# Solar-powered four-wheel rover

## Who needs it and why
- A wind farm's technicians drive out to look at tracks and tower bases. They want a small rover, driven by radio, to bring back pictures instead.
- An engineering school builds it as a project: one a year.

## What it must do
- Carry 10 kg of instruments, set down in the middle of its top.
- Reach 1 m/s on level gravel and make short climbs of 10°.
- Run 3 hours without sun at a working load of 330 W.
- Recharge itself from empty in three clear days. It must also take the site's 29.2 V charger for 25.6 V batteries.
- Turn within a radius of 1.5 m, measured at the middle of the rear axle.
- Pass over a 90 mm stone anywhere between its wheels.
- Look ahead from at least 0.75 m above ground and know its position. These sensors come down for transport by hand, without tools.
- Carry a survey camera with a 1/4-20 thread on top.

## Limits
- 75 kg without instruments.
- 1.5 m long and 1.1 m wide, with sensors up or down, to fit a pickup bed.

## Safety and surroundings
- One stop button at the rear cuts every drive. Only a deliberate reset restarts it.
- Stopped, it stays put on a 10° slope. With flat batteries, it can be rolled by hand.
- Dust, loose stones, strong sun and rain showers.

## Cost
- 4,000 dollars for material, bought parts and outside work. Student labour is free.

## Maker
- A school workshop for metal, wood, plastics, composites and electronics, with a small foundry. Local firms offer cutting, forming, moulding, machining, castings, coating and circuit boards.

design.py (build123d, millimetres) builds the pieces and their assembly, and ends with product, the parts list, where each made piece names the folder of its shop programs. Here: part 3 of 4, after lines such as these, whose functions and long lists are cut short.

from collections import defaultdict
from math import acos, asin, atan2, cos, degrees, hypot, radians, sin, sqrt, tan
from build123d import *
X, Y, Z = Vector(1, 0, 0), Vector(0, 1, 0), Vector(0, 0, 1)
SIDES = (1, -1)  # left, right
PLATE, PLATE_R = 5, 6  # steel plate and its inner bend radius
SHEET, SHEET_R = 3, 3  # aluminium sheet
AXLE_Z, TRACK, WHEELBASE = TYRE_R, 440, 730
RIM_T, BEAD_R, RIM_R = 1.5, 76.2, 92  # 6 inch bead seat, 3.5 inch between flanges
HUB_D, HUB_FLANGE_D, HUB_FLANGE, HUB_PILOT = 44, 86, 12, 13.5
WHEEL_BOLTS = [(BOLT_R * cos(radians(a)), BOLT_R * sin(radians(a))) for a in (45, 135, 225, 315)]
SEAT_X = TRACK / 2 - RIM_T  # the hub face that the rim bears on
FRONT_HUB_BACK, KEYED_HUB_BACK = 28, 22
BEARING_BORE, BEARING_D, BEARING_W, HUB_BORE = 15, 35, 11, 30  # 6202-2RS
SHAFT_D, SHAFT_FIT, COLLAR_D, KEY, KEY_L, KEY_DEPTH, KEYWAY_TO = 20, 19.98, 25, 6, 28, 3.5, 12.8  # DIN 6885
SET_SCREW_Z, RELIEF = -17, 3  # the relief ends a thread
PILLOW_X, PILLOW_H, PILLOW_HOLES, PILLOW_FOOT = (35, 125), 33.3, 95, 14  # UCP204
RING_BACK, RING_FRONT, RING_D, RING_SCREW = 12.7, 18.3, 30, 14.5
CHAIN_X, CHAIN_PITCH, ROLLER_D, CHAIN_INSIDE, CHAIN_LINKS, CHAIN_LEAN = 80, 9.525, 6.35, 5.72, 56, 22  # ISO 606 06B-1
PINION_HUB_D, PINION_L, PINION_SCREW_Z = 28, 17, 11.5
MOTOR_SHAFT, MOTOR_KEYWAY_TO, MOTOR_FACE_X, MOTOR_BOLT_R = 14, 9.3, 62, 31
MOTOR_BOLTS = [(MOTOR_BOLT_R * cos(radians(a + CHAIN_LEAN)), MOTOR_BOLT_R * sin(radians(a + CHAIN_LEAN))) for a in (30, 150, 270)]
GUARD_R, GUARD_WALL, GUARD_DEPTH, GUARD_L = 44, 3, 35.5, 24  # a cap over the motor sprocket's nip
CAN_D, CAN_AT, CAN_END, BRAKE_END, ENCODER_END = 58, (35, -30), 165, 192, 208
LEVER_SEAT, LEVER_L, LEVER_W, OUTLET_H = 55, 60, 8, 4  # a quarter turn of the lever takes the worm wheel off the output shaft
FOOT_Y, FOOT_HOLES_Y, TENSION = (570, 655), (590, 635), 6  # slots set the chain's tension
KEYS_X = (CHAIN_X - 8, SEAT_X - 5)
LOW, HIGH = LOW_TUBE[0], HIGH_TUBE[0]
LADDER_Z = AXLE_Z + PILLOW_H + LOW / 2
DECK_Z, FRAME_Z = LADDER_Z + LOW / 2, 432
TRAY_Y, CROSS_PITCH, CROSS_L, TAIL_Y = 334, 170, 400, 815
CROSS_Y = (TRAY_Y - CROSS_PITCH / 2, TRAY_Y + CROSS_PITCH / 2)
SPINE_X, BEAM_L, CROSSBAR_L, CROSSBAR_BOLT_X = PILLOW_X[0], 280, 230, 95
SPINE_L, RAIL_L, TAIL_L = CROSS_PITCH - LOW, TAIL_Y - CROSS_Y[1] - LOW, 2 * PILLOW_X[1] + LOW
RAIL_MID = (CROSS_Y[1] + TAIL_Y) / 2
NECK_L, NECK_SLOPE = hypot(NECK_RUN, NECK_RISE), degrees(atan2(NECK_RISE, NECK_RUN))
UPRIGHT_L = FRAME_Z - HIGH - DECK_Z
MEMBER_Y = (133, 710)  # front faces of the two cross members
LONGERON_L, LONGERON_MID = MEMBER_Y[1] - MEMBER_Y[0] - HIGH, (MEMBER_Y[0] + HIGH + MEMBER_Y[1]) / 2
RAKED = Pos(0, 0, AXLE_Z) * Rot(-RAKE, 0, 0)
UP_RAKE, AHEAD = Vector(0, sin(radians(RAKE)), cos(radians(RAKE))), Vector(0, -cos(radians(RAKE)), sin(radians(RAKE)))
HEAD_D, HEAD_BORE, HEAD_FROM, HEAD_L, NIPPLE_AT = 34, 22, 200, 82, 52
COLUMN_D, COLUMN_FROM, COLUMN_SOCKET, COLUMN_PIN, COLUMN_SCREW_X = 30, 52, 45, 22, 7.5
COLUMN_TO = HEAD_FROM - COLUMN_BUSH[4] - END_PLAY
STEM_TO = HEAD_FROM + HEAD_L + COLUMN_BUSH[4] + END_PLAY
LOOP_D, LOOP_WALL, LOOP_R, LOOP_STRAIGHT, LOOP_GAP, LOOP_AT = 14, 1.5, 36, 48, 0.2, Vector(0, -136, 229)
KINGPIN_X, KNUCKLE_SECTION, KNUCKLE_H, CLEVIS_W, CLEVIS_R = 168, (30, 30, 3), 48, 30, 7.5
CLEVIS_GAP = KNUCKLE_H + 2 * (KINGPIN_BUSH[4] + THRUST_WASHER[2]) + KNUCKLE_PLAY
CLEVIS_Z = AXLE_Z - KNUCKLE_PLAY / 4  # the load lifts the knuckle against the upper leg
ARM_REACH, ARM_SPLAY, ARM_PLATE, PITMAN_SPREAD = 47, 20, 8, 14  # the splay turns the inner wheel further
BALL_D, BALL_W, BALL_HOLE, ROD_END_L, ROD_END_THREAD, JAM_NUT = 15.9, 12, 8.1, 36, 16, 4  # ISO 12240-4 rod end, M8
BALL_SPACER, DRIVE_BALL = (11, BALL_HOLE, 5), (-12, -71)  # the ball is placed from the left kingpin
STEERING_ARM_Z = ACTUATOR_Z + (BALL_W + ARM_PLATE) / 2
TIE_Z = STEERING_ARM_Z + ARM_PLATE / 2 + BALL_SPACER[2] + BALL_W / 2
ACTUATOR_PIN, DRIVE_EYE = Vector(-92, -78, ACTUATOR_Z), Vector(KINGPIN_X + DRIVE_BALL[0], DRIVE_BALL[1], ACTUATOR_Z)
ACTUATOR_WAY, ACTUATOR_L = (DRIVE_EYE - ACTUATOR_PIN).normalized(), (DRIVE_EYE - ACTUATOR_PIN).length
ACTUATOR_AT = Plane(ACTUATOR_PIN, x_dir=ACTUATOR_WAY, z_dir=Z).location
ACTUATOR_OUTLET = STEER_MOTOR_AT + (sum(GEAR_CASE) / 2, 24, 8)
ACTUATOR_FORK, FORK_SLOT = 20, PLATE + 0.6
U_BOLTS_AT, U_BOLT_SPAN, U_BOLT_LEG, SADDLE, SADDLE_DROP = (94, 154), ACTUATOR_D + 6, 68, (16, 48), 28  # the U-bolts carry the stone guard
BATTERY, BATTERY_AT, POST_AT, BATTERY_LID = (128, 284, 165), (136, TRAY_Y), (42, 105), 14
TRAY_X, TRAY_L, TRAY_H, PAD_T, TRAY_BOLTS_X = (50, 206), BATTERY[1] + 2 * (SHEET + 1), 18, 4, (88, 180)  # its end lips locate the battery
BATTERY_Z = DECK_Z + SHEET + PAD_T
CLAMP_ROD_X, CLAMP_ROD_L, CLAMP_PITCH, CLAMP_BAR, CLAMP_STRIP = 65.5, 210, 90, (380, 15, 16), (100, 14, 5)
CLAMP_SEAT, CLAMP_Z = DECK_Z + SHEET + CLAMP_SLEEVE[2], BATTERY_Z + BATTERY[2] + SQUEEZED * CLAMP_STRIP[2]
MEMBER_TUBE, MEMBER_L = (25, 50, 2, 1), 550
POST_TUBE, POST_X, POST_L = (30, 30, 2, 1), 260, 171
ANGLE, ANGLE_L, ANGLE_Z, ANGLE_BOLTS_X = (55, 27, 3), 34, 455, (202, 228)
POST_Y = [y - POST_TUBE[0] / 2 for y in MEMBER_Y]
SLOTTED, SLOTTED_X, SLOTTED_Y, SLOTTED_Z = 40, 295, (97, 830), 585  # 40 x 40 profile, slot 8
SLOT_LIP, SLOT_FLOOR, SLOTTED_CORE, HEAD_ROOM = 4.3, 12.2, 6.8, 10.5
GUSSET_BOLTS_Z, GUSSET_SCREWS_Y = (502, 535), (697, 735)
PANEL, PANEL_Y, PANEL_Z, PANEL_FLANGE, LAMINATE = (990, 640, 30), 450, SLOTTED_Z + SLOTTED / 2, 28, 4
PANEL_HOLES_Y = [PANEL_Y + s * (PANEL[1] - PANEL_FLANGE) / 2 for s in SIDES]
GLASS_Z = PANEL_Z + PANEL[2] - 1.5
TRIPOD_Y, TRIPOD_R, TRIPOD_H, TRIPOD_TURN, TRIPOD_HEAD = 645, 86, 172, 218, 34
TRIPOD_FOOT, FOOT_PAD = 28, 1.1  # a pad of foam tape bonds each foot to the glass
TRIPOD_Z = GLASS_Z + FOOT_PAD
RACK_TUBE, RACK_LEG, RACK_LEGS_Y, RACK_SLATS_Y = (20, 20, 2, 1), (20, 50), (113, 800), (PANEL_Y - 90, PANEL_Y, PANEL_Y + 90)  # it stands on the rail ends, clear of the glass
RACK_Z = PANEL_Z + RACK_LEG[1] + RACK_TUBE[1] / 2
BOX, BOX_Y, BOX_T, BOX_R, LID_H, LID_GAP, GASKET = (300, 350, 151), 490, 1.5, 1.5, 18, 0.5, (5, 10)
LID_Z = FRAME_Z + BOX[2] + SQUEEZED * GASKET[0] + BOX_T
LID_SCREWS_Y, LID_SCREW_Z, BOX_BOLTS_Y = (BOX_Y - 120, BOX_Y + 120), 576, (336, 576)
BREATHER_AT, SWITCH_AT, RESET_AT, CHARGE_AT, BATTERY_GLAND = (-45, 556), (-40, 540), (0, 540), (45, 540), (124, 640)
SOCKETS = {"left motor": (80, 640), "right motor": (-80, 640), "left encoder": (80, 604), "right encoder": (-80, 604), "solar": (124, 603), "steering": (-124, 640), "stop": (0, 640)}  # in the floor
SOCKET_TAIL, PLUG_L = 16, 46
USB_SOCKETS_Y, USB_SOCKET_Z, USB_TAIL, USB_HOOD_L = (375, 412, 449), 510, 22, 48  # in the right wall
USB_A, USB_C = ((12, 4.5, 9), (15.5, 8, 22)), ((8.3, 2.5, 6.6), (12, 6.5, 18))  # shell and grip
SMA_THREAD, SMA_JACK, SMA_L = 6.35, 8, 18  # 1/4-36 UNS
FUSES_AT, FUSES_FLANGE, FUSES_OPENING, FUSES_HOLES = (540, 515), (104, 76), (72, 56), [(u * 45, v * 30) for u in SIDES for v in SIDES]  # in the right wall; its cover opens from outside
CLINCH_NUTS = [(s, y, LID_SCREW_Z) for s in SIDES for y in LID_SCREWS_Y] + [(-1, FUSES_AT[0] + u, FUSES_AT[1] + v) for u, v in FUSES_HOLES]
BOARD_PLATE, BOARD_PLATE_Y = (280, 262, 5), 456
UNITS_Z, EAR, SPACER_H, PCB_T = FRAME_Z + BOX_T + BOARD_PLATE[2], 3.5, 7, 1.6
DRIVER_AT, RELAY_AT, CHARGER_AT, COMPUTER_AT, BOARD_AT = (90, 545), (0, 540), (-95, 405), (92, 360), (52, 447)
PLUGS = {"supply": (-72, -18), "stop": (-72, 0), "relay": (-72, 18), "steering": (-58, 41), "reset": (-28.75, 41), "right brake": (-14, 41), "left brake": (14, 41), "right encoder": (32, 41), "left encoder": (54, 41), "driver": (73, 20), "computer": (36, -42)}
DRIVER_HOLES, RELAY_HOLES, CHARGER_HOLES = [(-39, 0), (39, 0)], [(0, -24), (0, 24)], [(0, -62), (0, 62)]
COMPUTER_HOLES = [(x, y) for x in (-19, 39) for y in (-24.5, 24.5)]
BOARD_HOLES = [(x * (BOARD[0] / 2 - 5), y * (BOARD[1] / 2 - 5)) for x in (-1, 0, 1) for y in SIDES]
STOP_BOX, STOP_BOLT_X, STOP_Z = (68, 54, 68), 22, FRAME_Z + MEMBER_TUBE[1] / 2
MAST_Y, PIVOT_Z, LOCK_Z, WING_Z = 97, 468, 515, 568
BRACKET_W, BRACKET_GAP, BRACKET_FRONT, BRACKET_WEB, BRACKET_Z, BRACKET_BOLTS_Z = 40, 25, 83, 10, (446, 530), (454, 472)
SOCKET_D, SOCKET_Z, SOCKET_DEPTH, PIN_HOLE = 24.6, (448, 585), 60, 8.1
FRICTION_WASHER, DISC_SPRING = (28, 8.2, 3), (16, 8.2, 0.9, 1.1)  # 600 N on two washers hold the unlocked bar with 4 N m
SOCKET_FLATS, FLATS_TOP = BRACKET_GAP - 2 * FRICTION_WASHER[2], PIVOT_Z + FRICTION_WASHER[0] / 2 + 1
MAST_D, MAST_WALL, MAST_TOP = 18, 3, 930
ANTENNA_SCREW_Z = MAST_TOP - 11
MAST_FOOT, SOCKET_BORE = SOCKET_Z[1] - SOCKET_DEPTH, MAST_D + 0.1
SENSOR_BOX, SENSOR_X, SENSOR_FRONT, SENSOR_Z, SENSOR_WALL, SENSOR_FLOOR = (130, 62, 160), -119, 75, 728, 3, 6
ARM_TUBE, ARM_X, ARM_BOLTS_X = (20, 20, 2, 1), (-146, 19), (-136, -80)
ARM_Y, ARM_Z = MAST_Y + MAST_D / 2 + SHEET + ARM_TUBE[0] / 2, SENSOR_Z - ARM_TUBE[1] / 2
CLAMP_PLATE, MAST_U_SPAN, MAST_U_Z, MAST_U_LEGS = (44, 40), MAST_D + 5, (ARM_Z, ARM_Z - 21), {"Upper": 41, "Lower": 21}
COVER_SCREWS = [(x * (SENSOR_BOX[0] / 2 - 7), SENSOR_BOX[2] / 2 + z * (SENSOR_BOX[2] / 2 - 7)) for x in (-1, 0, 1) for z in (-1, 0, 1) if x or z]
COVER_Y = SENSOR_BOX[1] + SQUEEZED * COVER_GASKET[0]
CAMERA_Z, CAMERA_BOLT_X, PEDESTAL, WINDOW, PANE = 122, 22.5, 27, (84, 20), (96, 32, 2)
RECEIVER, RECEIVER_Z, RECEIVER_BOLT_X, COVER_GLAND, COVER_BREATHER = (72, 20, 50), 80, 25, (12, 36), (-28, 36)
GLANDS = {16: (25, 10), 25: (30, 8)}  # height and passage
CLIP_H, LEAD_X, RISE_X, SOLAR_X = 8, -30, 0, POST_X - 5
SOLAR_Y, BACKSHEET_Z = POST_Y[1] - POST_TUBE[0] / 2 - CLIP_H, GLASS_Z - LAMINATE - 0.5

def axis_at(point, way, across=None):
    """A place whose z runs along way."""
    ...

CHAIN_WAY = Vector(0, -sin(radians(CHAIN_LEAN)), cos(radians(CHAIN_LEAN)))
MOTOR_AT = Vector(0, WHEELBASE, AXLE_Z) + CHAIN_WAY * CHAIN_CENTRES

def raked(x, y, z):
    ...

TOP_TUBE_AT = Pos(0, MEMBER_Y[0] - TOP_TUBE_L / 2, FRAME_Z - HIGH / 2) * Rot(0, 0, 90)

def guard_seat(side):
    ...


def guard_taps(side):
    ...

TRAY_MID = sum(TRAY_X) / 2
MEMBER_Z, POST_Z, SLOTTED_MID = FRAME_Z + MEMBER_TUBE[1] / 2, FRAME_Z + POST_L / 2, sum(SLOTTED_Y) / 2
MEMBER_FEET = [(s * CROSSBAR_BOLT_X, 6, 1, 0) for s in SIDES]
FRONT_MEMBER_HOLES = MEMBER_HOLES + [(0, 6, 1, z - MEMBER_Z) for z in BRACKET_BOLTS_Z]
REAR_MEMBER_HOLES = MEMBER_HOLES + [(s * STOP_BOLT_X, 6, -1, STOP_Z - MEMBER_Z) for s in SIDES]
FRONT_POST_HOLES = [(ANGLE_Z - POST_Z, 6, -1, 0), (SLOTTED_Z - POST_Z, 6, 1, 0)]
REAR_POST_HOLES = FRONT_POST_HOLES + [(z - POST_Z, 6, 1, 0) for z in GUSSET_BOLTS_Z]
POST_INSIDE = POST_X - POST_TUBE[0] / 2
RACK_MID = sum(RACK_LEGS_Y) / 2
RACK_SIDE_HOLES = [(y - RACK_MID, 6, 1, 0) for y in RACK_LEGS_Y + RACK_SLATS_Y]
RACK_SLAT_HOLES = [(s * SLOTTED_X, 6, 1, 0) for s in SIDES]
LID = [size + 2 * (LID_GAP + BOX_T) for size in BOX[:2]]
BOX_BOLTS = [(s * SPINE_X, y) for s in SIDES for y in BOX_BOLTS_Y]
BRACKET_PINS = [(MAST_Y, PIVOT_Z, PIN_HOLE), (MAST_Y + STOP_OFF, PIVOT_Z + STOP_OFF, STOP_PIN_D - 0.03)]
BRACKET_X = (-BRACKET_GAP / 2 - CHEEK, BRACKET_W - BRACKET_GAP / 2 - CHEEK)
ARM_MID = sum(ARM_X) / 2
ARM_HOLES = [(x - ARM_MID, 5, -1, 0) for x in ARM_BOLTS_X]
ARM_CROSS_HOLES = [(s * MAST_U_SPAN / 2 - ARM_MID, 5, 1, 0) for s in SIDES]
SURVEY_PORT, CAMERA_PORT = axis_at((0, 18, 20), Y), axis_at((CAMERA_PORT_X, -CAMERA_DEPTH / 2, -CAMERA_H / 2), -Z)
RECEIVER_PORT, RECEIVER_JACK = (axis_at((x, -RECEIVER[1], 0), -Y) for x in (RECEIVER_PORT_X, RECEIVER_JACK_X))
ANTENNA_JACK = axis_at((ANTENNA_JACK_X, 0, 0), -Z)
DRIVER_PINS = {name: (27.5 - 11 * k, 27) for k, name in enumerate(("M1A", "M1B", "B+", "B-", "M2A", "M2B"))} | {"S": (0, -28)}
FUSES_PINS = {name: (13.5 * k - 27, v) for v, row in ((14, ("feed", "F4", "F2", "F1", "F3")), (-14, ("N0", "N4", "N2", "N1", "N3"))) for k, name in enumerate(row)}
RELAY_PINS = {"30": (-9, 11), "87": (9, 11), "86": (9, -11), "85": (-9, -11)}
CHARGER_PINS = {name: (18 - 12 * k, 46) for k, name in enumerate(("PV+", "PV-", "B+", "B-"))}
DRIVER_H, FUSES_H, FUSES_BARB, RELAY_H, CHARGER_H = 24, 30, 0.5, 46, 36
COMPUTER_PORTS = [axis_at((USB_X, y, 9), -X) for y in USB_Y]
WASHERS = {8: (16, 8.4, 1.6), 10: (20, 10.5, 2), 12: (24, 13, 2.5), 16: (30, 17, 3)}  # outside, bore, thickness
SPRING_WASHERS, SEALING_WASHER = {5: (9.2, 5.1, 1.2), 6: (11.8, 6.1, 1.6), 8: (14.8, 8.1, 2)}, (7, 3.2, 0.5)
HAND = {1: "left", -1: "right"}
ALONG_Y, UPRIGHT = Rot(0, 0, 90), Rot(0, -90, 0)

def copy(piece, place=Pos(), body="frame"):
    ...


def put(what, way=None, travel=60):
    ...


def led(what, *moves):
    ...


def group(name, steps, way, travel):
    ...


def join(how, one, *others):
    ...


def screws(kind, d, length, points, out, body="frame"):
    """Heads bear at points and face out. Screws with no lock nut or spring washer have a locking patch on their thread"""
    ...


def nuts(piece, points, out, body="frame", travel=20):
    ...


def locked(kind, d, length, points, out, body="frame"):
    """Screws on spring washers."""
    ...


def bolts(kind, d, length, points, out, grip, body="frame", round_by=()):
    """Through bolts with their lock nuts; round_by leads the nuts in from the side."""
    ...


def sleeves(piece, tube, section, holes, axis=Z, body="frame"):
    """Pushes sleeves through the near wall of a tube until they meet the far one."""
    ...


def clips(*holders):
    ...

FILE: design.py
def weld_chassis():
    cross = [copy("Cross tube", Pos(0, y, LADDER_Z)) for y in CROSS_Y]
    spines = [join("weld", copy("Spine tube", Pos(s * SPINE_X, TRAY_Y, LADDER_Z) * ALONG_Y), *cross) for s in SIDES]
    tail = copy("Tail tube", Pos(0, TAIL_Y, LADDER_Z))
    rails = [join("weld", copy(name, Pos(s * x, RAIL_MID, LADDER_Z) * ALONG_Y), cross[1], tail) for name, x in zip(("Inner rail", "Outer rail"), PILLOW_X) for s in SIDES]
    beam = copy("Front beam", Pos(0, 0, AXLE_Z))
    neck = join("weld", copy("Neck tube", Pos(0, CROSS_Y[0] / 2, (AXLE_Z + LADDER_Z) / 2) * ALONG_Y * Rot(0, -NECK_SLOPE, 0)), cross[0], beam)
    clevises = [join("weld", copy("Clevis", axis_at((s * KINGPIN_X, 0, CLEVIS_Z), Z, X * s)), beam) for s in SIDES]
    nose, ear = join("weld", copy("Nose plate"), beam), join("weld", copy("Actuator ear", Pos(ACTUATOR_PIN)), beam)
    loop = join("weld", copy("Bumper loop", axis_at(LOOP_AT, AHEAD)), nose)
    uprights = [join("weld", copy("Upright", Pos(s * SPINE_X, CROSS_Y[1], DECK_Z + UPRIGHT_L / 2) * UPRIGHT), cross[1]) for s in SIDES]
    bars = [copy("Crossbar", Pos(0, y + HIGH / 2, FRAME_Z - HIGH / 2)) for y in MEMBER_Y]
    longerons = [join("weld", copy("Longeron", Pos(s * SPINE_X, LONGERON_MID, FRAME_Z - HIGH / 2) * ALONG_Y), upright, *bars) for s, upright in zip(SIDES, uprights)]
    head = copy("Head tube", RAKED * Pos(0, 0, HEAD_FROM))
    top = join("weld", copy("Top tube", TOP_TUBE_AT), bars[0], head)
    legs = [join("weld", copy(f"{HAND[s].title()} fork leg", RAKED), beam, head) for s in SIDES]
    steps = [put(cross[0]), put(spines, Y), put(cross[1], Y), put(rails[:2], Y), put(tail, Y), put(rails[2:], Z), put(neck, -Y), put(beam, -Y)]
    sleeved = [("Tray sleeve", tube, (s * x, y, DECK_Z - LOW)) for tube, y in zip(cross, CROSS_Y) for s in SIDES for x in TRAY_BOLTS_X]
    sleeved += [("Pillow sleeve", rail, (x, WHEELBASE + k * PILLOW_HOLES / 2, DECK_Z - LOW)) for rail, x in zip(rails, [s * x for x in PILLOW_X for s in SIDES]) for k in SIDES]
    sleeved += [("Motor sleeve", rail, (s * SPINE_X, y, DECK_Z - LOW)) for rail, s in zip(rails, SIDES) for y in FOOT_HOLES_Y]
    sleeved += [("Crossbar sleeve", bar, (s * CROSSBAR_BOLT_X, y + HIGH / 2, FRAME_Z - HIGH)) for bar, y in zip(bars, MEMBER_Y) for s in SIDES]
    sleeved += [("Crossbar sleeve", tube, (s * SPINE_X, y, FRAME_Z - HIGH)) for tube, s in zip(longerons, SIDES) for y in BOX_BOLTS_Y]
    steps += [put(uprights, Z), put(longerons, Z), put(bars[0], Z), put(bars[1], Y), put(top, Z), put(head, AHEAD, 100)]
    steps += [put(leg, X * s, 120) for s, leg in zip(SIDES, legs)] + [put([join("weld", copy(piece, Pos(at)), tube) for piece, tube, at in sleeved], Z, 40)]  # welded in their chamfers and dressed flush
    steps += [put(clevis, X * s) for s, clevis in zip(SIDES, clevises)] + [put(nose, -Y, 120), put(ear, -Y), put(loop, AHEAD)]
    for s in SIDES:
        ends = [("Large plug", tube, CROSS_L, y, LADDER_Z) for tube, y in zip(cross, CROSS_Y)] + [("Large plug", tail, TAIL_L, TAIL_Y, LADDER_Z)]
        ends += [("Small plug", bar, CROSSBAR_L, y + HIGH / 2, FRAME_Z - HIGH / 2) for bar, y in zip(bars, MEMBER_Y)]
        steps.append(put([join("press", copy(plug, axis_at((s * length / 2, y, z), X * s)), tube) for plug, tube, length, y, z in ends], X * s, 20))  # their ribs grip the tube
    steps.append(put(join("press", copy("Column bush", axis_at(raked(0, 0, HEAD_FROM + HEAD_L), UP_RAKE)), head), UP_RAKE, 30))
    steps.append(put(join("press", copy("Column bush", axis_at(raked(0, 0, HEAD_FROM), -UP_RAKE)), head), -UP_RAKE, 30))
    return steps + [put(copy("Grease nipple", axis_at(raked(0, -HEAD_D / 2, HEAD_FROM + NIPPLE_AT), AHEAD)), AHEAD, 20), *clips(*cross, rails[1], tail, *bars)]


OUTER_BALL = {s: Vector(s * (KINGPIN_X + ARM_SPLAY), -ARM_REACH, TIE_Z) for s in SIDES}
INNER_BALL = {s: Vector(s * PITMAN_SPREAD, -ARM_REACH, TIE_Z) for s in SIDES}


def ball_spacer(point, way, body):
    return copy("Ball spacer", axis_at(point + way * BALL_W / 2, way), body)


def rod_end(ball, way, body, holder):
    """Screws a jam nut and a rod end on to a rod that points along way; the ball stays with holder."""
    nut = copy("Jam nut", axis_at(ball - way * (ROD_END_L + JAM_NUT), way, Z.cross(way)), body)
    return [put(nut, way, 20), put([copy("Rod end", axis_at(ball, Z, -way), body), copy("Rod end ball", Pos(ball), holder)], way, 20)]


def fit_column():
    stand_off = BALL_W / 2 + BALL_SPACER[2]
    column = copy("Column", RAKED * Pos(0, 0, COLUMN_FROM), "column")
    steps = [put(column), put(copy("Pitman arm", Pos(), "column"), -UP_RAKE)]
    steps += locked("Cap screw", 6, 16, [raked(s * COLUMN_SCREW_X, 0, COLUMN_FROM - PLATE) for s in SIDES], -UP_RAKE, "column")
    for s in SIDES:
        body, ball = f"{HAND[s]} tie rod", INNER_BALL[s]
        rod = [put(copy("Tie rod", axis_at((OUTER_BALL[s] + ball) / 2, X), body)), *rod_end(OUTER_BALL[s], X * s, body, f"{HAND[s]} knuckle"), *rod_end(ball, X * -s, body, "column")]
        steps += [put(ball_spacer(ball, Z, "column"), -Z, 35), *group(body, rod, -Z, 35), put(ball_spacer(ball, -Z, "column"), -Z, 25)]
        steps += bolts("Button screw", 8, 40, [ball - Z * stand_off], -Z, 2 * stand_off + PLATE, "column")
    steps = [{"group": "column", "steps": steps}, led("@column", AHEAD * 42, Z * 400)]
    stem = copy("Column stem", RAKED * Pos(0, 0, STEM_TO), "column")
    return steps + [put(stem, UP_RAKE, 150), put(join("press", copy("Spring pin", axis_at(raked(-COLUMN_D / 2, 0, COLUMN_TO - COLUMN_PIN), X), "column"), column, stem), X, 32)]


def on_actuator(x, y=0, z=0):
    return ACTUATOR_AT * Pos(x, y, z)


def fit_actuator():
    """It goes in from the left, before the knuckles."""
    body = "actuator"
    unit = [put([copy("Actuator", ACTUATOR_AT, body), copy("Actuator rod", ACTUATOR_AT, "actuator rod")]), *rod_end(DRIVE_EYE, ACTUATOR_WAY, "actuator rod", "left knuckle")]
    steps = group(body, unit, X, 300) + [put(copy("Actuator pin", on_actuator(0, 0, ACTUATOR_FORK / 2), body), Z, 40), nuts("Lock nut M6", [ACTUATOR_PIN - Z * ACTUATOR_FORK / 2], -Z, body)]
    steps += [put([copy("Actuator U-bolt", on_actuator(x) * ALONG_Y, body) for x in U_BOLTS_AT], Z, 90), put([copy("Saddle", on_actuator(x), body) for x in U_BOLTS_AT], -Z, 65)]
    steps.append(put(copy("Stone guard", on_actuator(0, 0, -SADDLE_DROP - SHEET), body), -Z, 45))
    return steps + [nuts("Lock nut M6", [on_actuator(x, s * U_BOLT_SPAN / 2, -SADDLE_DROP - SHEET).position for x in U_BOLTS_AT for s in SIDES], -Z, body, 45)]


def fit_knuckle(s):
    body, at = f"{HAND[s]} knuckle", Vector(s * KINGPIN_X, 0, AXLE_Z)
    core = copy("Knuckle block", Pos(at), body)
    spindle = join("weld", copy("Spindle", axis_at((0, 0, AXLE_Z), X * s), body), core)
    arm = join("weld", copy("Drive arm" if s > 0 else "Steering arm", axis_at((at.X, 0, STEERING_ARM_Z), Z * s, X * s), body), core)
    steps = [put(core), put(spindle, X * s), put(arm, -Y), *[put(join("press", copy("Kingpin bush", axis_at(at + way * KNUCKLE_H / 2, way), body), core), way, 25) for way in (Z, -Z)]]
    steps = group(body, steps + [nuts("Grease nipple", [at + Y * KNUCKLE_SECTION[1] / 2], Y, body)], X * s, 80)
    top, bottom = (Vector(at.X, 0, CLEVIS_Z + k * CLEVIS_GAP / 2) for k in SIDES)
    steps.append(put([copy("Thrust washer", axis_at(top, -Z)), copy("Thrust washer", Pos(bottom))], X * s, 40))
    steps += [put(copy("Kingpin", Pos(top + Z * PLATE)), Z, 90), nuts("Lock nut M10", [bottom - Z * PLATE], -Z, travel=25), put(ball_spacer(OUTER_BALL[s], -Z, body), X * s, 30)]
    steps += bolts("Button screw", 8, 40, [OUTER_BALL[s] + Z * BALL_W / 2], Z, BALL_W + BALL_SPACER[2] + ARM_PLATE, body)
    return steps + ([screws("Button screw", 8, 20, [DRIVE_EYE - Z * BALL_W / 2], -Z, body)] if s > 0 else [])


def mount_tyre(seat, body):
    """A wheel comes complete, and is bolted to the hub whose face lies at seat."""
    out, middle = Plane(seat).z_dir, seat * Pos(0, 0, RIM_T)
    wheel = [put([copy("Rim half", middle * Rot(180, 0, 0), body), copy("Tyre", middle, body)]), put(copy("Rim half", middle, body), out, 70)]
    return [*group(f"{body} tyre", wheel, out, 130), *locked("Hex bolt", 8, 16, [(middle * Pos(x, y, RIM_T)).position for x, y in WHEEL_BOLTS], out, body)]


def fit_front_wheel(s):
    body, knuckle, out = f"front {HAND[s]} wheel", f"{HAND[s]} knuckle", X * s
    seat = axis_at((s * SEAT_X, 0, AXLE_Z), out, Z)
    hub = copy("Front hub", seat, body)
    bearing = lambda z: [join("press", copy("Bearing outer ring", seat * Pos(0, 0, z), body), hub), copy("Bearing inner ring", seat * Pos(0, 0, z), knuckle)]
    steps = [put(hub), put(bearing(-FRONT_HUB_BACK), -out, 20), put(copy("Hub spacer", seat * Pos(0, 0, BEARING_W - FRONT_HUB_BACK), knuckle), out), put(bearing(HUB_PILOT - BEARING_W), out, 20)]
    end = SEAT_X + HUB_PILOT
    return group(body, steps + mount_tyre(seat, body), out, 130) + [nuts("Washer M12", [(s * end, 0, AXLE_Z)], out, knuckle, 60), nuts("Lock nut M12", [(s * (end + WASHERS[12][2]), 0, AXLE_Z)], out, knuckle, 60)]


def on_rear_axle(s, x, way=1):
    return axis_at((s * x, WHEELBASE, AXLE_Z), X * s * way, CHAIN_WAY)


def shaft_key(s, x):
    return put(copy("Shaft key", on_rear_axle(s, x) * Pos(SHAFT_D / 2 - KEY_DEPTH, 0, 0), f"rear {HAND[s]} wheel"), CHAIN_WAY, 10)


def hub_screw(seat, body):
    return screws("Set screw", 6, 12, [(seat * Pos(0, SHAFT_FIT / 2 + 12, SET_SCREW_Z)).position], Plane(seat).y_dir, body)


LEVER_AT = {s: MOTOR_AT + (s * (MOTOR_FACE_X + CAN_AT[1]), 0, LEVER_SEAT) for s in SIDES}


def fit_rear_drive(s):
    body, rotor, out, hand = f"rear {HAND[s]} wheel", f"{HAND[s]} motor", X * s, HAND[s].title()

    def pillow_block(x, way):
        ring = on_rear_axle(s, x, way)
        unit = [copy("Pillow block", axis_at((s * x, WHEELBASE, AXLE_Z), out * way, Y * s * way)), copy("Pillow ring", ring, body)]
        return [put(unit, -out, x + 20), screws("Set screw", 6, 5, [(ring * Pos(-SHAFT_FIT / 2 - 5, 0, RING_SCREW)).position], -CHAIN_WAY, body)]

    seat = on_rear_axle(s, CHAIN_X - PLATE / 2)
    wheel = [put(copy("Keyed hub", seat, body)), put(copy("Axle sprocket", seat, body), out, 30), *locked("Hex bolt", 8, 16, [(seat * Pos(x, y, PLATE)).position for x, y in WHEEL_BOLTS], out, body)]
    shaft = [put(copy("Half shaft", on_rear_axle(s, 0), body)), *pillow_block(PILLOW_X[1], 1), shaft_key(s, KEYS_X[0]), *group(f"{HAND[s]} sprocket", wheel, -out, 90), hub_screw(seat, body), *pillow_block(PILLOW_X[0], -1)]
    feet = [Vector(s * x, WHEELBASE + k * PILLOW_HOLES / 2, AXLE_Z + PILLOW_H - PILLOW_FOOT) for x in PILLOW_X for k in SIDES]
    steps = group(f"{HAND[s]} half shaft", shaft, -Z, 120) + [nuts("Washer M10", feet, -Z), *bolts("Hex bolt", 10, 60, [p - Z * WASHERS[10][2] for p in feet], -Z, WASHERS[10][2] + PILLOW_FOOT + LOW)]

    face = MOTOR_AT + out * MOTOR_FACE_X
    can = face + out * CAN_AT[1] + Z * CAN_AT[0]
    unit = [copy(f"{hand} gearmotor", Pos(face)), copy(f"{hand} output", axis_at(face, out, CHAIN_WAY), rotor), copy(f"{hand} brake", axis_at(can - Y * CAN_END, -Y)), copy(f"{hand} encoder", axis_at(can - Y * BRAKE_END, -Y))]
    unit.append(copy(f"{hand} lever", Pos(LEVER_AT[s]), f"{HAND[s]} freewheel"))
    pinion = axis_at(MOTOR_AT + out * (CHAIN_X - PLATE / 2), out, CHAIN_WAY)
    motor = [put(copy(f"{hand} motor bracket")), put(unit, -out, 80), *locked("Button screw", 6, 16, [face + out * PLATE + Vector(0, y, z) for y, z in MOTOR_BOLTS], out), put(copy("Motor sprocket", pinion, rotor), out, 30)]
    motor.append(screws("Set screw", 5, 6, [(pinion * Pos(0, MOTOR_SHAFT / 2 + 5.99, PINION_SCREW_Z)).position], Plane(pinion).y_dir, rotor))
    steps += group(rotor, motor, out, 220) + bolts("Hex bolt", 8, 50, [(s * SPINE_X, y, DECK_Z - LOW) for y in FOOT_HOLES_Y], -Z, LOW + PLATE, round_by=(out * -SPINE_X, Z * -200))
    steps += [put(copy("Chain", on_rear_axle(s, CHAIN_X))) | {"in_place": "threaded"}, led(copy("Chain guard", guard_seat(s)), CHAIN_WAY * 30, out * 45, Z * 60)]  # the chain is closed by its connecting link
    return steps + [screws("Cap screw", 4, 40, [at + out * GUARD_DEPTH for at in guard_taps(s)], out)]


def fit_rear_wheel(s):
    body, out, seat, end = f"rear {HAND[s]} wheel", X * s, on_rear_axle(s, SEAT_X), SEAT_X + HUB_PILOT
    steps = [shaft_key(s, KEYS_X[1]), put(copy("Keyed hub", seat, body), out, 80), hub_screw(seat, body)]
    steps += [nuts("Washer M16", [(s * end, WHEELBASE, AXLE_Z)], out, body, 40), nuts("Lock nut M16", [(s * (end + WASHERS[16][2]), WHEELBASE, AXLE_Z)], out, body, 40)]
    return steps + mount_tyre(seat, body)


def battery_post(s, pole):
    return Vector(s * BATTERY_AT[0] + pole * POST_AT[0], BATTERY_AT[1] + POST_AT[1], BATTERY_Z + BATTERY[2] + 3)


def fit_batteries():
    steps, floor, top = [], DECK_Z + SHEET, CLAMP_Z + CLAMP_BAR[2]
    for s in SIDES:
        at = axis_at((s * TRAY_MID, TRAY_Y, DECK_Z), Z, X * s)
        tray = copy("Battery tray", at)
        steps += [put(tray, X * s, 170), *bolts("Button screw", 6, 45, [(s * x, y, floor) for x in TRAY_BOLTS_X for y in CROSS_Y], Z, SHEET + LOW)]
        steps += [put(join("glue", copy("Battery pad", at * Pos(0, 0, SHEET)), tray), Z, 40), put(copy("Battery", Pos(s * BATTERY_AT[0], BATTERY_AT[1], BATTERY_Z)), Z, 220)]
    rows = [TRAY_Y + k * CLAMP_PITCH / 2 for k in SIDES]
    rods = [Vector(s * CLAMP_ROD_X, y, 0) for s in SIDES for y in rows]
    steps.append(put([copy("Clamp sleeve", Pos(p + Z * floor)) for p in rods], Z, 220))
    ahead = (MEMBER_Y[0] + HIGH + BATTERY_AT[1] - BATTERY[1] / 2) / 2  # the bars go in through the gap in front of the batteries
    for k, y in enumerate(rows, 1):
        bar = copy("Battery clamp", Pos(0, y, 0))
        strips = [join("glue", copy("Clamp strip", Pos(s * BATTERY_AT[0], y, CLAMP_Z - CLAMP_STRIP[2])), bar) for s in SIDES]
        steps += [{"group": f"clamp {k}", "steps": [put(bar), put(strips, -Z, 10)]}, led(f"@clamp {k}", Z * 2, Y * (ahead - y), Z * -25, X * 400)]
    steps.append(put([copy("Clamp rod", Pos(p + Z * (DECK_Z + top + CLAMP_ROD_L) / 2)) for p in rods], Z, CLAMP_ROD_L + 10))
    steps += [nuts("Lock nut M6", [p + Z * DECK_Z for p in rods], -Z), nuts("Lock nut M6", [p + Z * top for p in rods], Z)]
    posts = [battery_post(s, pole) for s in SIDES for pole in SIDES]
    steps.append(put([copy("Cable lug" if k else "Main fuse", Pos(p)) for k, p in enumerate(posts)], Z, 30))
    steps += locked("Hex bolt", 6, 10, [p + Z * 1.5 for p in posts], Z)
    return steps + [put([join("press", copy("Terminal cap", Pos(p)), f"Battery-{k // 2 + 1}") for k, p in enumerate(posts)], Z, 15)]


def through_wall(piece, point, out, wall, d=16, body="frame"):
    """A threaded fitting and the nut behind its wall."""
    return [nuts(piece, [point], out, body, 40), nuts(f"Gland nut M{d}", [Vector(point) - out * wall], -out, body, 30)]


FUSES_PLACE = axis_at((-BOX[0] / 2, *FUSES_AT), -X, -Y)
USB_SOCKETS = [axis_at((-BOX[0] / 2, y, USB_SOCKET_Z), -X) for y in USB_SOCKETS_Y]
USB_PORTS = [Pos(*COMPUTER_AT, UNITS_Z + SPACER_H) * port for port in COMPUTER_PORTS]


def on_rear_wall(x, z):
    return Vector(x, BOX_Y + BOX[1] / 2, z)

def floor_connectors(part):
    """The sockets or plugs under the box."""
    return [copy(f"{name.split()[-1].title()} {part}", axis_at((x, y, FRAME_Z), -Z)) for name, (x, y) in SOCKETS.items()]


def usb_plug(piece, port, holder, body="frame"):
    """The socket's springs grip its shell."""
    return put(join("press", copy(piece, port, body), holder), Plane(port).z_dir, 12)


def fit_box():
    box = copy("Box", Pos(0, BOX_Y, FRAME_Z))
    corners = [Pos(u * (BOX[0] / 2 - BOX_T), BOX_Y + v * (BOX[1] / 2 - BOX_T), FRAME_Z) * Rot(0, 0, 90 * k) for k, (u, v) in enumerate(((1, 1), (-1, 1), (-1, -1), (1, -1)))]
    steps = [put(box), put([join("glue", copy("Corner seal", at), box) for at in corners], Z, 160)]  # gunned in and cured in place
    for s in SIDES:
        steps.append(put([join("press", copy("Clinch nut", axis_at((s * (BOX[0] / 2 - BOX_T), y, z), X * -s)), box) for side, y, z in CLINCH_NUTS if side == s], X * -s, 10))  # the sheet is squeezed into a groove of the nut
    steps += [nuts("Gland M16", [(*BATTERY_GLAND, FRAME_Z)], -Z), put(floor_connectors("socket"), -Z, 25), *clips(box)]
    steps.append(put([copy("Gland nut M16", Pos(x, y, FRAME_Z + BOX_T)) for x, y in (BATTERY_GLAND, *SOCKETS.values())], Z, 160))
    steps += through_wall("Breather", (BREATHER_AT[0], BOX_Y - BOX[1] / 2, BREATHER_AT[1]), -Y, BOX_T)
    for piece, at in (("Key switch", SWITCH_AT), ("Reset button", RESET_AT), ("Charge socket", CHARGE_AT)):
        steps += through_wall(piece, on_rear_wall(*at), Y, BOX_T)
    steps.append(nuts("Socket cap", [on_rear_wall(*CHARGE_AT)], Y))
    plate = [put(copy("Board plate", Pos(0, BOARD_PLATE_Y, FRAME_Z + BOX_T)))]
    for piece, (x, y), holes in (("Motor driver", DRIVER_AT, DRIVER_HOLES), ("Relay", RELAY_AT, RELAY_HOLES), ("Charger", CHARGER_AT, CHARGER_HOLES)):
        plate += [put(copy(piece, Pos(x, y, UNITS_Z)), Z), screws("Button screw", 4, 8, [(x + u, y + v, UNITS_Z + EAR) for u, v in holes], Z)]
    for piece, (x, y), holes, d in (("Computer", COMPUTER_AT, COMPUTER_HOLES, 2.5), ("Control board", BOARD_AT, BOARD_HOLES, 3)):
        feet = [Vector(x + u, y + v, UNITS_Z) for u, v in holes]
        plate += [nuts("Board spacer", feet, Z), put(copy(piece, Pos(x, y, UNITS_Z + SPACER_H)), Z), screws("Cap screw", d, 12, [p + Z * (SPACER_H + PCB_T) for p in feet], Z)]
    steps = group("box", steps, Z, 200) + group("board plate", plate, Z, 170)
    for x, y in BOX_BOLTS:
        steps += bolts("Button screw", 6, 40, [(x, y, UNITS_Z)], Z, UNITS_Z - FRAME_Z + HIGH, round_by=(X * -x, Z * -400 if y < CROSS_Y[1] else Y * 400))
    steps.append(led([join("press", copy("USB plug", port), "Computer-1") for port in USB_PORTS], X * -12, Z * 160))
    for place in USB_SOCKETS:
        steps += through_wall("USB bulkhead", place.position, -X, BOX_T, 20)
    fuses = copy("Fuse block", FUSES_PLACE)
    steps += [put(fuses, -X, 40), screws("Button screw", 4, 8, [(FUSES_PLACE * Pos(u, v, EAR)).position for u, v in FUSES_HOLES], -X)]
    return steps + [put(join("snap", copy("Fuse cover", FUSES_PLACE), fuses), -X, 30)]


def close_box():
    """The box is wired, tried and shut before the panel goes over it; fuses, switches and sockets are reached from outside."""
    lid = copy("Box lid", Pos(0, BOX_Y, LID_Z) * Rot(0, 180, 0))
    gasket = join("glue", copy("Lid gasket", Pos(0, BOX_Y, LID_Z - BOX_T - GASKET[0])), lid)
    return group("lid", [put(lid), put(gasket, -Z, 30)], Z, 40) + [screws("Button screw", 4, 8, [(s * LID[0] / 2, y, LID_SCREW_Z) for y in LID_SCREWS_Y], X * s) for s in SIDES]


def plug_in():
    """The plugs under the box come from the rear, the front row first."""
    plugs = sorted(zip(SOCKETS.values(), floor_connectors("plug")), key=lambda plug: plug[0][1])
    return [*[led(plug, Z * -32, Y * 300) for _, plug in plugs], put([copy("Hooded USB plug", place) for place in USB_SOCKETS], -X, 15)]


SURVEY_AT = Pos(0, TRIPOD_Y, TRIPOD_Z + TRIPOD_H + TRIPOD_HEAD)


def fit_upper_frame():
    steps, width = [], MEMBER_TUBE[0]
    for end, y, post_y in zip(("Front", "Rear"), MEMBER_Y, POST_Y):
        tube = copy(f"{end} cross member", Pos(0, y + width / 2, MEMBER_Z))
        member = [put(tube), *sleeves("Long sleeve", tube, MEMBER_TUBE, MEMBER_FEET), *sleeves("Member sleeve", tube, MEMBER_TUBE, FRONT_MEMBER_HOLES if end == "Front" else REAR_MEMBER_HOLES, Y)]
        member += [put([copy("Corner angle", axis_at((s * POST_INSIDE, y, ANGLE_Z), Z * s, X * -s)) for s in SIDES], -Y)]
        member += bolts("Button screw", 6, 40, [(s * x, y - ANGLE[2], ANGLE_Z) for s in SIDES for x in ANGLE_BOLTS_X], -Y, ANGLE[2] + width)
        for s in SIDES:
            post = copy(f"{end} post", axis_at((s * POST_X, post_y, POST_Z), X * -s, Z))
            member += [put(post, X * s), *sleeves("Post sleeve", post, POST_TUBE, FRONT_POST_HOLES if end == "Front" else REAR_POST_HOLES), *clips(post)]
            member += bolts("Button screw", 6, 45, [(s * (POST_INSIDE + POST_TUBE[0]), post_y, ANGLE_Z)], X * s, POST_TUBE[0] + ANGLE[2])
        if end == "Front":
            bracket = copy("Handle bracket")
            pin = join("press", copy("Stop pin", axis_at((BRACKET_X[0], *BRACKET_PINS[1][:2]), X)), bracket)
            member += group("handle bracket", [put(bracket), put(pin, -X, 45)], -Y, 60) + locked("Cap screw", 6, 35, [(0, y + width, z) for z in BRACKET_BOLTS_Z], Y)
        else:
            station = [copy("Stop box", Pos(0, y + width, STOP_Z)), copy("Stop button", axis_at((0, y + width + STOP_BOX[1], STOP_Z), Y))]
            member += [put(station, Y), *locked("Cap screw", 6, 35, [(s * STOP_BOLT_X, y, STOP_Z) for s in SIDES], -Y)]
        steps += group(f"{end.lower()} portal", member, Z, 200) + bolts("Cap screw", 6, 85, [(s * CROSSBAR_BOLT_X, y + width / 2, FRAME_Z + MEMBER_TUBE[1]) for s in SIDES], Z, MEMBER_TUBE[1] + HIGH)
    under, inset = SLOTTED_Z - SLOTTED / 2, SLOTTED / 2 - SLOT_LIP
    for s in SIDES:
        out, length = X * s, SLOTTED_Y[1] - SLOTTED_Y[0]
        rail = [put(copy("Slotted rail", Pos(s * SLOTTED_X, SLOTTED_MID, SLOTTED_Z) * ALONG_Y))]
        rail += [put(copy("Slot nut", axis_at((s * (SLOTTED_X - inset), y, SLOTTED_Z), -out, Y)), way, 160) for y, way in zip(POST_Y, (-Y, Y))]
        rail += [put(copy("Slot nut", axis_at((s * SLOTTED_X, y, SLOTTED_Z - inset), -Z, Y)), Y, 160) for y in GUSSET_SCREWS_Y]
        rail += [put(copy("Slot nut", axis_at((s * SLOTTED_X, y, SLOTTED_Z + inset), Z, Y)), way, 160) for y, way in zip(RACK_LEGS_Y, (-Y, Y))]
        rail.append(nuts("Rail sleeve", [(s * SLOTTED_X, y, PANEL_Z - SLOT_FLOOR) for y in PANEL_HOLES_Y], Z))
        steps += group(f"{HAND[s]} rail", rail, out, 60) + [screws("Cap screw", 6, 40, [(s * POST_INSIDE, y, SLOTTED_Z) for y in POST_Y], -out), put(copy(f"{HAND[s].title()} gusset"), out)]
        steps += bolts("Button screw", 6, 45, [(s * (POST_INSIDE + POST_TUBE[0] + SHEET), POST_Y[1], z) for z in GUSSET_BOLTS_Z], out, POST_TUBE[0] + SHEET)
        steps.append(screws("Button screw", 6, 12, [(s * SLOTTED_X, y, under - SHEET) for y in GUSSET_SCREWS_Y], -Z))
    glass = copy("Panel laminate", Pos(0, PANEL_Y, GLASS_Z))
    backsheet = join("glue", copy("Panel backsheet", Pos(0, PANEL_Y, BACKSHEET_Z)), glass)
    panel = [join("glue", copy("Panel frame", Pos(0, PANEL_Y, PANEL_Z)), glass), glass, backsheet, join("glue", copy("Junction box", axis_at((0, POST_Y[1], BACKSHEET_Z), -Z)), backsheet)]
    steps += [*group("panel", [put(panel), *clips(backsheet)], Z, 60), screws("Cap screw", 6, 35, [(s * SLOTTED_X, y, under + SLOT_FLOOR) for s in SIDES for y in PANEL_HOLES_Y], -Z)]
    sides = [copy("Rack side", Pos(s * SLOTTED_X, RACK_MID, RACK_Z) * ALONG_Y) for s in SIDES]
    slats = [copy("Rack slat", Pos(0, y, RACK_Z + RACK_TUBE[1])) for y in RACK_SLATS_Y]
    rack = [put(sides)]
    for side in sides:
        rack += sleeves("Rack sleeve", side, RACK_TUBE, RACK_SIDE_HOLES)
    rack.append(put(slats, Z))
    for slat in slats:
        rack += sleeves("Rack sleeve", slat, RACK_TUBE, RACK_SLAT_HOLES)
    rack += bolts("Button screw", 6, 50, [(s * SLOTTED_X, y, RACK_Z + 1.5 * RACK_TUBE[1]) for s in SIDES for y in RACK_SLATS_Y], Z, 2 * RACK_TUBE[1])
    steps.append(put([copy("Rack leg", Pos(s * SLOTTED_X, y, PANEL_Z)) for s in SIDES for y in RACK_LEGS_Y], Z))
    steps += group("rack", rack, Z, 60) + [screws("Cap screw", 6, 80, [(s * SLOTTED_X, y, RACK_Z + RACK_TUBE[1] / 2) for s in SIDES for y in RACK_LEGS_Y], Z)]  # these four free it for recharging
    stand = Pos(0, TRIPOD_Y, TRIPOD_Z) * Rot(0, 0, TRIPOD_TURN)
    tripod = [copy("Tripod", stand), copy("Tripod head", stand * Pos(0, 0, TRIPOD_H))]
    pads = [join("glue", copy("Foot pad", stand * Rot(0, 0, 120 * k) * Pos(TRIPOD_R, 0, -FOOT_PAD)), glass, tripod[0]) for k in range(3)]
    return steps + [put(pads, Z, 20), put(tripod[0], Z), put(tripod[1], Z, 20), put(copy("Survey camera", SURVEY_AT), Z, 20), usb_plug("USB-C plug", SURVEY_AT * SURVEY_PORT, "Survey camera-1")]


SENSOR_AT = Vector(SENSOR_X, SENSOR_FRONT, SENSOR_Z)
CAMERA_AT, RECEIVER_AT, ANTENNA_AT = Pos(SENSOR_AT + (0, COVER_Y - PEDESTAL, CAMERA_Z)), Pos(SENSOR_AT + (0, COVER_Y, RECEIVER_Z)), Pos(0, MAST_Y, MAST_TOP)


def fit_handle():
    body, height, behind = "handle", SENSOR_BOX[2], MAST_Y + MAST_D / 2
    socket = copy("Mast socket", Pos(0, MAST_Y, 0), body)
    steps = [put(socket), *[put(join("glue", copy("Friction washer", axis_at((s * SOCKET_FLATS / 2, MAST_Y, PIVOT_Z), X * s), body), socket), X * s, 20) for s in SIDES]]
    steps.append(put(copy("Mast", Pos(0, MAST_Y, MAST_FOOT), body), Z, 70))
    steps += [screws("Button screw", 5, 35, [(0, MAST_Y + SOCKET_D / 2, WING_Z)], Y, body), nuts("Spring washer M5", [(0, MAST_Y - SOCKET_D / 2, WING_Z)], -Y, body)]
    steps.append(nuts("Wing nut", [(0, MAST_Y - SOCKET_D / 2 - SPRING_WASHERS[5][2], WING_Z)], -Y, body))
    steps.append(put([copy(f"{which} U-bolt", axis_at((0, MAST_Y, z), -Y), body) for which, z in zip(MAST_U_LEGS, MAST_U_Z)], -Y))
    steps += [put(copy("Clamp plate", axis_at((0, behind, sum(MAST_U_Z) / 2), Y), body), Y), put(copy("Sensor arm", Pos(ARM_MID, ARM_Y, ARM_Z), body), Y)]
    steps += sleeves("Arm sleeve", "Sensor arm-1", ARM_TUBE, ARM_HOLES, Z, body) + sleeves("Arm sleeve", "Sensor arm-1", ARM_TUBE, ARM_CROSS_HOLES, Y, body)
    steps.append(nuts("Lock nut M5", [(s * MAST_U_SPAN / 2, behind + SHEET + grip, z) for s in SIDES for z, grip in zip(MAST_U_Z, (ARM_TUBE[0], 0))], Y, body, 35))
    case = copy("Sensor box", Pos(SENSOR_AT), body)
    housing = [put(case), put([join("press", copy("Insert", axis_at(SENSOR_AT + (x, COVER_Y, z), Y), body), case) for x, z in COVER_SCREWS], Y, 10)]  # knurled, and melted in
    housing.append(put(join("glue", copy("Camera pane", axis_at(SENSOR_AT + (0, SENSOR_WALL, CAMERA_Z), Y), body), case), Y, 70))
    steps += group("sensor box", housing, Z, 200) + bolts("Button screw", 5, 35, [(x, ARM_Y, SENSOR_Z - ARM_TUBE[1]) for x in ARM_BOLTS_X], -Z, ARM_TUBE[1] + SENSOR_FLOOR, body)
    inside, outside = SENSOR_AT + Y * COVER_Y, SENSOR_AT + Y * (COVER_Y + SENSOR_WALL)
    plate = copy("Sensor cover", Pos(inside), body)
    cover = [put(plate), put(join("glue", copy("Cover gasket", axis_at(inside + Z * height / 2, -Y), body), plate), -Y)]
    for piece, (x, z), d in (("Split gland", COVER_GLAND, 25), ("Breather", COVER_BREATHER, 16)):
        cover += through_wall(piece, outside + (x, 0, z), Y, SENSOR_WALL, d, body)
    cover.append(put([copy("Depth camera", CAMERA_AT, body), copy("Receiver", RECEIVER_AT, body)], -Y))
    for length, x, z in ((35, CAMERA_BOLT_X, CAMERA_Z), (8, RECEIVER_BOLT_X, RECEIVER_Z)):
        holes = [outside + (s * x, 0, z) for s in SIDES]
        cover += [nuts("Sealing washer", holes, Y, body), screws("Cap screw", 3, length, [p + Y * SEALING_WASHER[2] for p in holes], Y, body)]
    cover += [usb_plug("USB-C plug", CAMERA_AT * CAMERA_PORT, "Depth camera-1", body), usb_plug("USB-C plug", RECEIVER_AT * RECEIVER_PORT, "Receiver-1", body), put(copy("SMA plug", RECEIVER_AT * RECEIVER_JACK, body), -Y, 12)]
    steps += group("sensor cover", cover, Y, 70) + [screws("Cap screw", 3, 8, [outside + (x, 0, z) for x, z in COVER_SCREWS], Y, body)]
    steps += [put(copy("Antenna", ANTENNA_AT, body), Z, 30), screws("Button screw", 5, 10, [(0, MAST_Y - MAST_D / 2 - 6, ANTENNA_SCREW_Z)], -Y, body), put(copy("SMA plug", ANTENNA_AT * ANTENNA_JACK, body), -Z, 12)]
    steps = group(body, steps, -Y, 150) + [nuts(piece, [(x, MAST_Y, PIVOT_Z)], way) for piece, x, way in zip(("Washer M8", "Disc spring"), BRACKET_X, (-X, X))]
    steps += bolts("Cap screw", 8, 55, [(BRACKET_X[0] - WASHERS[8][2], MAST_Y, PIVOT_Z)], -X, WASHERS[8][2] + BRACKET_W + DISC_SPRING[3])
    lock = axis_at((BRACKET_X[0], MAST_Y, LOCK_Z), -X)
    return steps + [put([copy("Plunger body", lock), copy("Lock pin", lock, "lock pin")], -X, 30)]


# Cables
RED, DARK, PALE = "#a8222c rubber", "black rubber", "#d9dad6 rubber"
BATTERY_WIRE, MOTOR_WIRE, THIN_WIRE, SIGNAL, SHEATHED = 4.4, 3.4, 2.4, 3, 4.6  # 6, 2.5 and 1 mm2; screened multicore; 5 x 0.5 or 2 x 0.75 mm2
UNDER_PLUG = 368


def cable(d, finish, *corners, ease=60, moving=("frame", 0)):
    """Rounds each corner as far as ease and its straights allow. moving: a body, and how many of the first corners go with it."""
    corners = [Vector(p) for p in corners]
    ways = [(b - a).normalized() for a, b in zip(corners, corners[1:])]
    wanted = [0, *(ease * tan(radians(a.get_angle(b) / 2)) for a, b in zip(ways, ways[1:])), 0]
    room = [(b - a).length / max(u + v, 1e-6) for a, b, u, v in zip(corners, corners[1:], wanted, wanted[1:])]
    through = []
    for k, corner in enumerate(corners):
        trim = wanted[k] * min([1, *room[max(k - 1, 0) : k + 1]])
        for way, sign in ((ways[max(k - 1, 0)], -1), (ways[min(k, len(ways) - 1)], 1)):
            point = corner + way * sign * trim
            if not through or (point - Vector(through[-1][1])).length > 1:
                through.append([moving[0] if k < moving[1] else "frame", [round(v, 2) for v in point], [round(v, 4) for v in way]])
    return {"d": d, "finish": finish, "through": through}


def arch(start, end, high, *by):
    """Up from one terminal, across by the given places, and down on to the other."""
    return [start, *[Vector(x, y, high) for x, y in ((start.X, start.Y), *by, (end.X, end.Y))], end]


def under_box(at, offset, low, high):
    """Straight up under the box, off the middle of a plug or gland by offset."""
    return [Vector(at[0] + offset[0], at[1] + offset[1], z) for z in (low, high)]


def to_plug(name, offset=(0, 0), low=UNDER_PLUG):
    return under_box(SOCKETS[name], offset, low, FRAME_Z - PLUG_L)


def socket_tail(name, offset=(0, 0)):
    return under_box(SOCKETS[name], offset, FRAME_Z, FRAME_Z + SOCKET_TAIL)[1]


def out_of(place, length, straight):
    """The end of a plug of that length, and the first corner of its lead."""
    return [(place * Pos(0, 0, z)).position for z in (length, length + straight)]


def coil(middle, first, second, turns, step):
    """Corners of a loose coil; first and second span it, and each turn moves on by step."""
    return [Vector(middle) + (first * a + second * b) + step * (k / 4) for k in range(int(4 * turns)) for a, b in [((1, -1), (1, 1), (-1, 1), (-1, -1))[k % 4]]]


def box_wiring():
    """All that is wired in the box before its lid goes on."""
    terminals = lambda at, pins, high: {name: Vector(at[0] + x, at[1] + y, UNITS_Z + high) for name, (x, y) in pins.items()}
    driver, relay, charger = terminals(DRIVER_AT, DRIVER_PINS, DRIVER_H - 2), terminals(RELAY_AT, RELAY_PINS, RELAY_H - 2), terminals(CHARGER_AT, CHARGER_PINS, CHARGER_H - 2)
    plug = terminals(BOARD_AT, PLUGS, SPACER_H + PCB_T)
    key, reset, charge = ([on_rear_wall(*at) + (s * 3.5, -tail, 0) for s in SIDES] for at, tail in ((SWITCH_AT, 30), (RESET_AT, 30), (CHARGE_AT, SOCKET_TAIL)))
    wire = lambda d, finish, *corners: cable(d, finish, *corners, ease=5 * d)
    down = lambda corners, end: [*corners, Vector(end.X, end.Y, corners[-1].Z), end]

    power = [
        wire(BATTERY_WIRE, RED, *down(from_fuses("F1", 50), relay["30"])),
        wire(BATTERY_WIRE, RED, *arch(relay["87"], driver["B+"], 508, (60, 600))),
        wire(BATTERY_WIRE, DARK, *down([*from_fuses("N1", 60), Vector(-30, 515, FUSES_AT[1] - 14), Vector(60, 515, FUSES_AT[1] - 14)], driver["B-"])),
        wire(MOTOR_WIRE, RED, *down(from_fuses("F3", 21), charger["B+"])),
        wire(MOTOR_WIRE, DARK, *down(from_fuses("N3", 14), charger["B-"])),
        wire(MOTOR_WIRE, RED, *from_fuses("F4", 60), charge[0] - Y * 60, charge[0]),
        wire(MOTOR_WIRE, DARK, *from_fuses("N4", 60), (-30, 590, 512), charge[1] - Y * 40, charge[1]),
    ]
    for k, finish, terminal in ((1, RED, "PV+"), (-1, DARK, "PV-")):
        power.append(wire(MOTOR_WIRE, finish, *arch(socket_tail("solar", (0, 2 * k)), charger[terminal], 573 + 3 * k)))
    control = [
        wire(THIN_WIRE, RED, *from_fuses("F2", 70), key[1] - Y * 50, key[1]),
        wire(THIN_WIRE, RED, *down([key[0], key[0] - Y * 50], plug["supply"] + Y * 2)),
        wire(THIN_WIRE, DARK, *down([*from_fuses("N2", 30), Vector(-80, 490, 490)], plug["supply"] - Y * 2)),
        wire(THIN_WIRE, RED, *arch(relay["86"], plug["relay"] + Y * 4, 494)),
        wire(THIN_WIRE, DARK, *arch(relay["85"], plug["relay"], 497, (-28, 500))),
        wire(THIN_WIRE, RED, *arch(relay["87"] + X * 3.5, plug["relay"] - Y * 4, 512, (20, 500))),
        *[wire(THIN_WIRE, DARK, *down([pin, pin - Y * 50], plug["reset"] + X * s * 1.3)) for pin, s in zip(reset, SIDES)],
        wire(SIGNAL, PALE, *arch(plug["driver"], driver["S"], 476, (128, 517))),
        wire(MOTOR_WIRE, DARK, *arch(plug["computer"], Vector(*COMPUTER_AT, UNITS_Z + SPACER_H) + (30, 24.5, 10), 480)),
        wire(SHEATHED, DARK, *arch(socket_tail("stop"), plug["stop"], 519, (-22, 600), (-32, 470))),
        wire(SHEATHED, DARK, *arch(socket_tail("steering"), plug["steering"], 548)),
    ]
    for s, (plus, minus) in zip(SIDES, (("M1A", "M1B"), ("M2A", "M2B"))):
        for k, finish, terminal, part in ((1, RED, plus, "brake"), (-1, DARK, minus, "encoder")):
            power.append(wire(MOTOR_WIRE, finish, *arch(socket_tail(f"{HAND[s]} motor", (2 * k * s, 0)), driver[terminal], 490 if s > 0 else 562 + 3 * k)))
            control.append(wire(SIGNAL, DARK, *arch(socket_tail(f"{HAND[s]} encoder", (-2 * k, 0)), plug[f"{HAND[s]} {part}"], 555 - 2 * k)))
    for socket, port in zip(USB_SOCKETS, USB_PORTS):
        control.append(wire(SIGNAL, PALE, *out_of(socket, -USB_TAIL, -70), *out_of(port, USB_A[1][2], 30)[::-1]))
    return power + control


def from_fuses(terminal, straight):
    return out_of(FUSES_PLACE * Pos(*FUSES_PINS[terminal]), 2 - FUSES_H, -straight)


def harness():
    """All that runs outside the box."""
    lug = {(s, pole): battery_post(s, pole) + (0, 22, 3.5) for s in SIDES for pole in SIDES}
    fuse = battery_post(1, 1) + (0, 42, 5)
    feed, negative = (from_fuses(terminal, 40)[::-1] for terminal in ("feed", "N0"))
    power = [
        cable(BATTERY_WIRE, RED, lug[1, -1], lug[1, -1] + Y * 24, (55, 485, 398), (-55, 485, 398), lug[-1, 1] + Y * 24, lug[-1, 1]),
        cable(BATTERY_WIRE, RED, fuse, fuse + Y * 24, (168, 545, 380), (160, 610, 384), *under_box(BATTERY_GLAND, (0, -2.4), 384, feed[0].Z), *feed, ease=30),
        cable(BATTERY_WIRE, DARK, lug[-1, -1], lug[-1, -1] + Y * 40, (-160, 570, 384), (-150, 690, 384), (124, 690, 384), *under_box(BATTERY_GLAND, (0, 2.4), 384, negative[0].Z), *negative, ease=30),
    ]
    stop = Vector(0, MEMBER_Y[1] + MEMBER_TUBE[0] + STOP_BOX[1] / 2, STOP_Z - STOP_BOX[2] / 2 - 12)
    drives = [cable(SHEATHED, DARK, stop, (0, stop.Y, UNDER_PLUG), *to_plug("stop"), ease=25)]
    for s in SIDES:
        hand, can = HAND[s], MOTOR_AT + (s * (MOTOR_FACE_X + CAN_AT[1]), 0, CAN_AT[0])
        for k, finish, back, r in ((1, RED, (CAN_END + BRAKE_END) / 2, 28), (-1, DARK, (BRAKE_END + ENCODER_END) / 2, 20)):
            post, low = Vector(s * (MOTOR_FACE_X + 6), can.Y - CAN_END + 23 + 8 * k, can.Z), UNDER_PLUG + 2 + 3 * k
            drives.append(cable(MOTOR_WIRE, finish, post, post + X * s * (62 - 8 * k), (s * (146 + 3 * k), 620, 362 + 6 * k), (s * (146 + 3 * k), 725, low), (s * (102 + 2 * k), 725, low), *to_plug(f"{hand} motor", (2 * k * s, 0), low), ease=22))
            top = can + (0, -back, r + OUTLET_H)
            drives.append(cable(SIGNAL, DARK, top, (top.X, top.Y, 379), (s * (60 - 3 * k), 530, 379), *to_plug(f"{hand} encoder", (-2 * k * s, 0)), ease=15))
    case = on_actuator(*ACTUATOR_OUTLET).position
    under, rise = DECK_Z - LOW - CLIP_H, TAIL_Y - LOW / 2 - CLIP_H
    run = [(LEAD_X, 110, under), (LEAD_X, 565, under), *[(RISE_X, y, z) for y, z in ((620, under), (rise, under), (rise, LADDER_Z), (rise, 330))], (-118, 745, 340)]  # over the gap between the half shafts
    drives.append(cable(SHEATHED, DARK, case, case + Y * 30, (-66, 30, case.Z + 12), *run, *to_plug("steering", low=346), ease=45, moving=("actuator", 2)))

    solar = []
    for k, finish in ((1, RED), (-1, DARK)):
        box, x, y = Vector(50, SOLAR_Y + 2 * k, BACKSHEET_Z - CLIP_H), POST_INSIDE - 10, SOLAR_Y + 2 * k
        drip = [(SOLAR_X, y, 440), (x + 4, y, 344), *coil((x, 640, 378), Y * -34, Z * 34, 1, X * -10)] if k > 0 else [(SOLAR_X, y, 400)]
        solar.append(cable(MOTOR_WIRE, finish, box, (SOLAR_X, y, box.Z), *drip, (190, 600 + 8 * k, 346), *to_plug("solar", (0, 2 * k), 346), ease=34))

    gland, wall = SENSOR_AT + (COVER_GLAND[0], 0, COVER_GLAND[1]), -BOX[0] / 2 - CLIP_H
    straight, outside = (Y * (COVER_Y + SENSOR_WALL + GLANDS[25][0] + run) for run in (0, 16))
    to_bulkhead = lambda socket: [(socket.position.X - USB_HOOD_L - 20, socket.position.Y, 450), *out_of(socket, USB_HOOD_L, 20)[::-1]]
    sensors = []
    for k, port, socket in zip(SIDES, (CAMERA_AT * CAMERA_PORT, RECEIVER_AT * RECEIVER_PORT), USB_SOCKETS):
        lead, eye = out_of(port, USB_C[1][2], 13), gland + (0, 0, 1.6) if k > 0 else gland + (-1.6, 0, -1.2)
        source = [*lead, Vector(lead[1].X, lead[1].Y, eye.Z), *([eye + Y * 32] if k < 0 else []), eye + straight, eye + outside]
        mast = [(eye.X, (eye + outside).Y, ARM_Z + 2 * k), (-15, 150, ARM_Z + 2 * k), (0, 134 + 1.6 * k, 690), (12, 118 + 2 * k, 655), (12, 118 + 2 * k, 566)]
        slack = [(42 + 2 * k, 110 + 2 * k, 552), (57 + 3 * k, 108 + 2 * k, 510), (52 + 3 * k, 108 + 2 * k, 440), *[(56 + 2 * k, y, FRAME_Z - HIGH - CLIP_H) for y in (108, 185 + 2 * k)]]
        across = [(-70, 185 + 2 * k, FRAME_Z - HIGH - CLIP_H), (wall - 1.6 * k, 190, 448.8), (wall - 1.6 * k, socket.position.Y - 15, 448.8)]
        sensors.append(cable(SIGNAL, PALE, *source, *mast, *slack, *across, *to_bulkhead(socket), ease=25, moving=("handle", len(source + mast))))
    lead, eye = out_of(RECEIVER_AT * RECEIVER_JACK, SMA_L, 13), gland + (1.6, 0, -1.2)
    coax = [*lead, Vector(lead[1].X, lead[1].Y, eye.Z), eye + Y * 32, eye + straight, eye + outside, (-60, 175, 790), (20, 121, 792), (110, 112, 800), (100, 110, 870), *out_of(ANTENNA_AT * ANTENNA_JACK, SMA_L, 27)[::-1]]
    sensors.append(cable(SIGNAL, PALE, *coax, ease=35, moving=("handle", len(coax))))
    glass, knot = PANEL_Z + PANEL[2] + 2, coil((-176, 122, 611), Z * -19, X * 19, 2, Y * -3.4)
    across = [*out_of(SURVEY_AT * SURVEY_PORT, USB_C[1][2], 16), (-10, 672, 790), (-14, 655, glass), (-185, 260, glass), (-190, 190, glass), (-195, 122, glass + 18)]
    sensors.append(cable(SIGNAL, PALE, *across, *knot, (-238, 122, 548), (-241, 150, 530), (-270, 180, 455), (wall, 210, 451.7), (wall, USB_SOCKETS_Y[2] - 15, 451.7), *to_bulkhead(USB_SOCKETS[2]), ease=25))
    return power + drives + solar + sensors
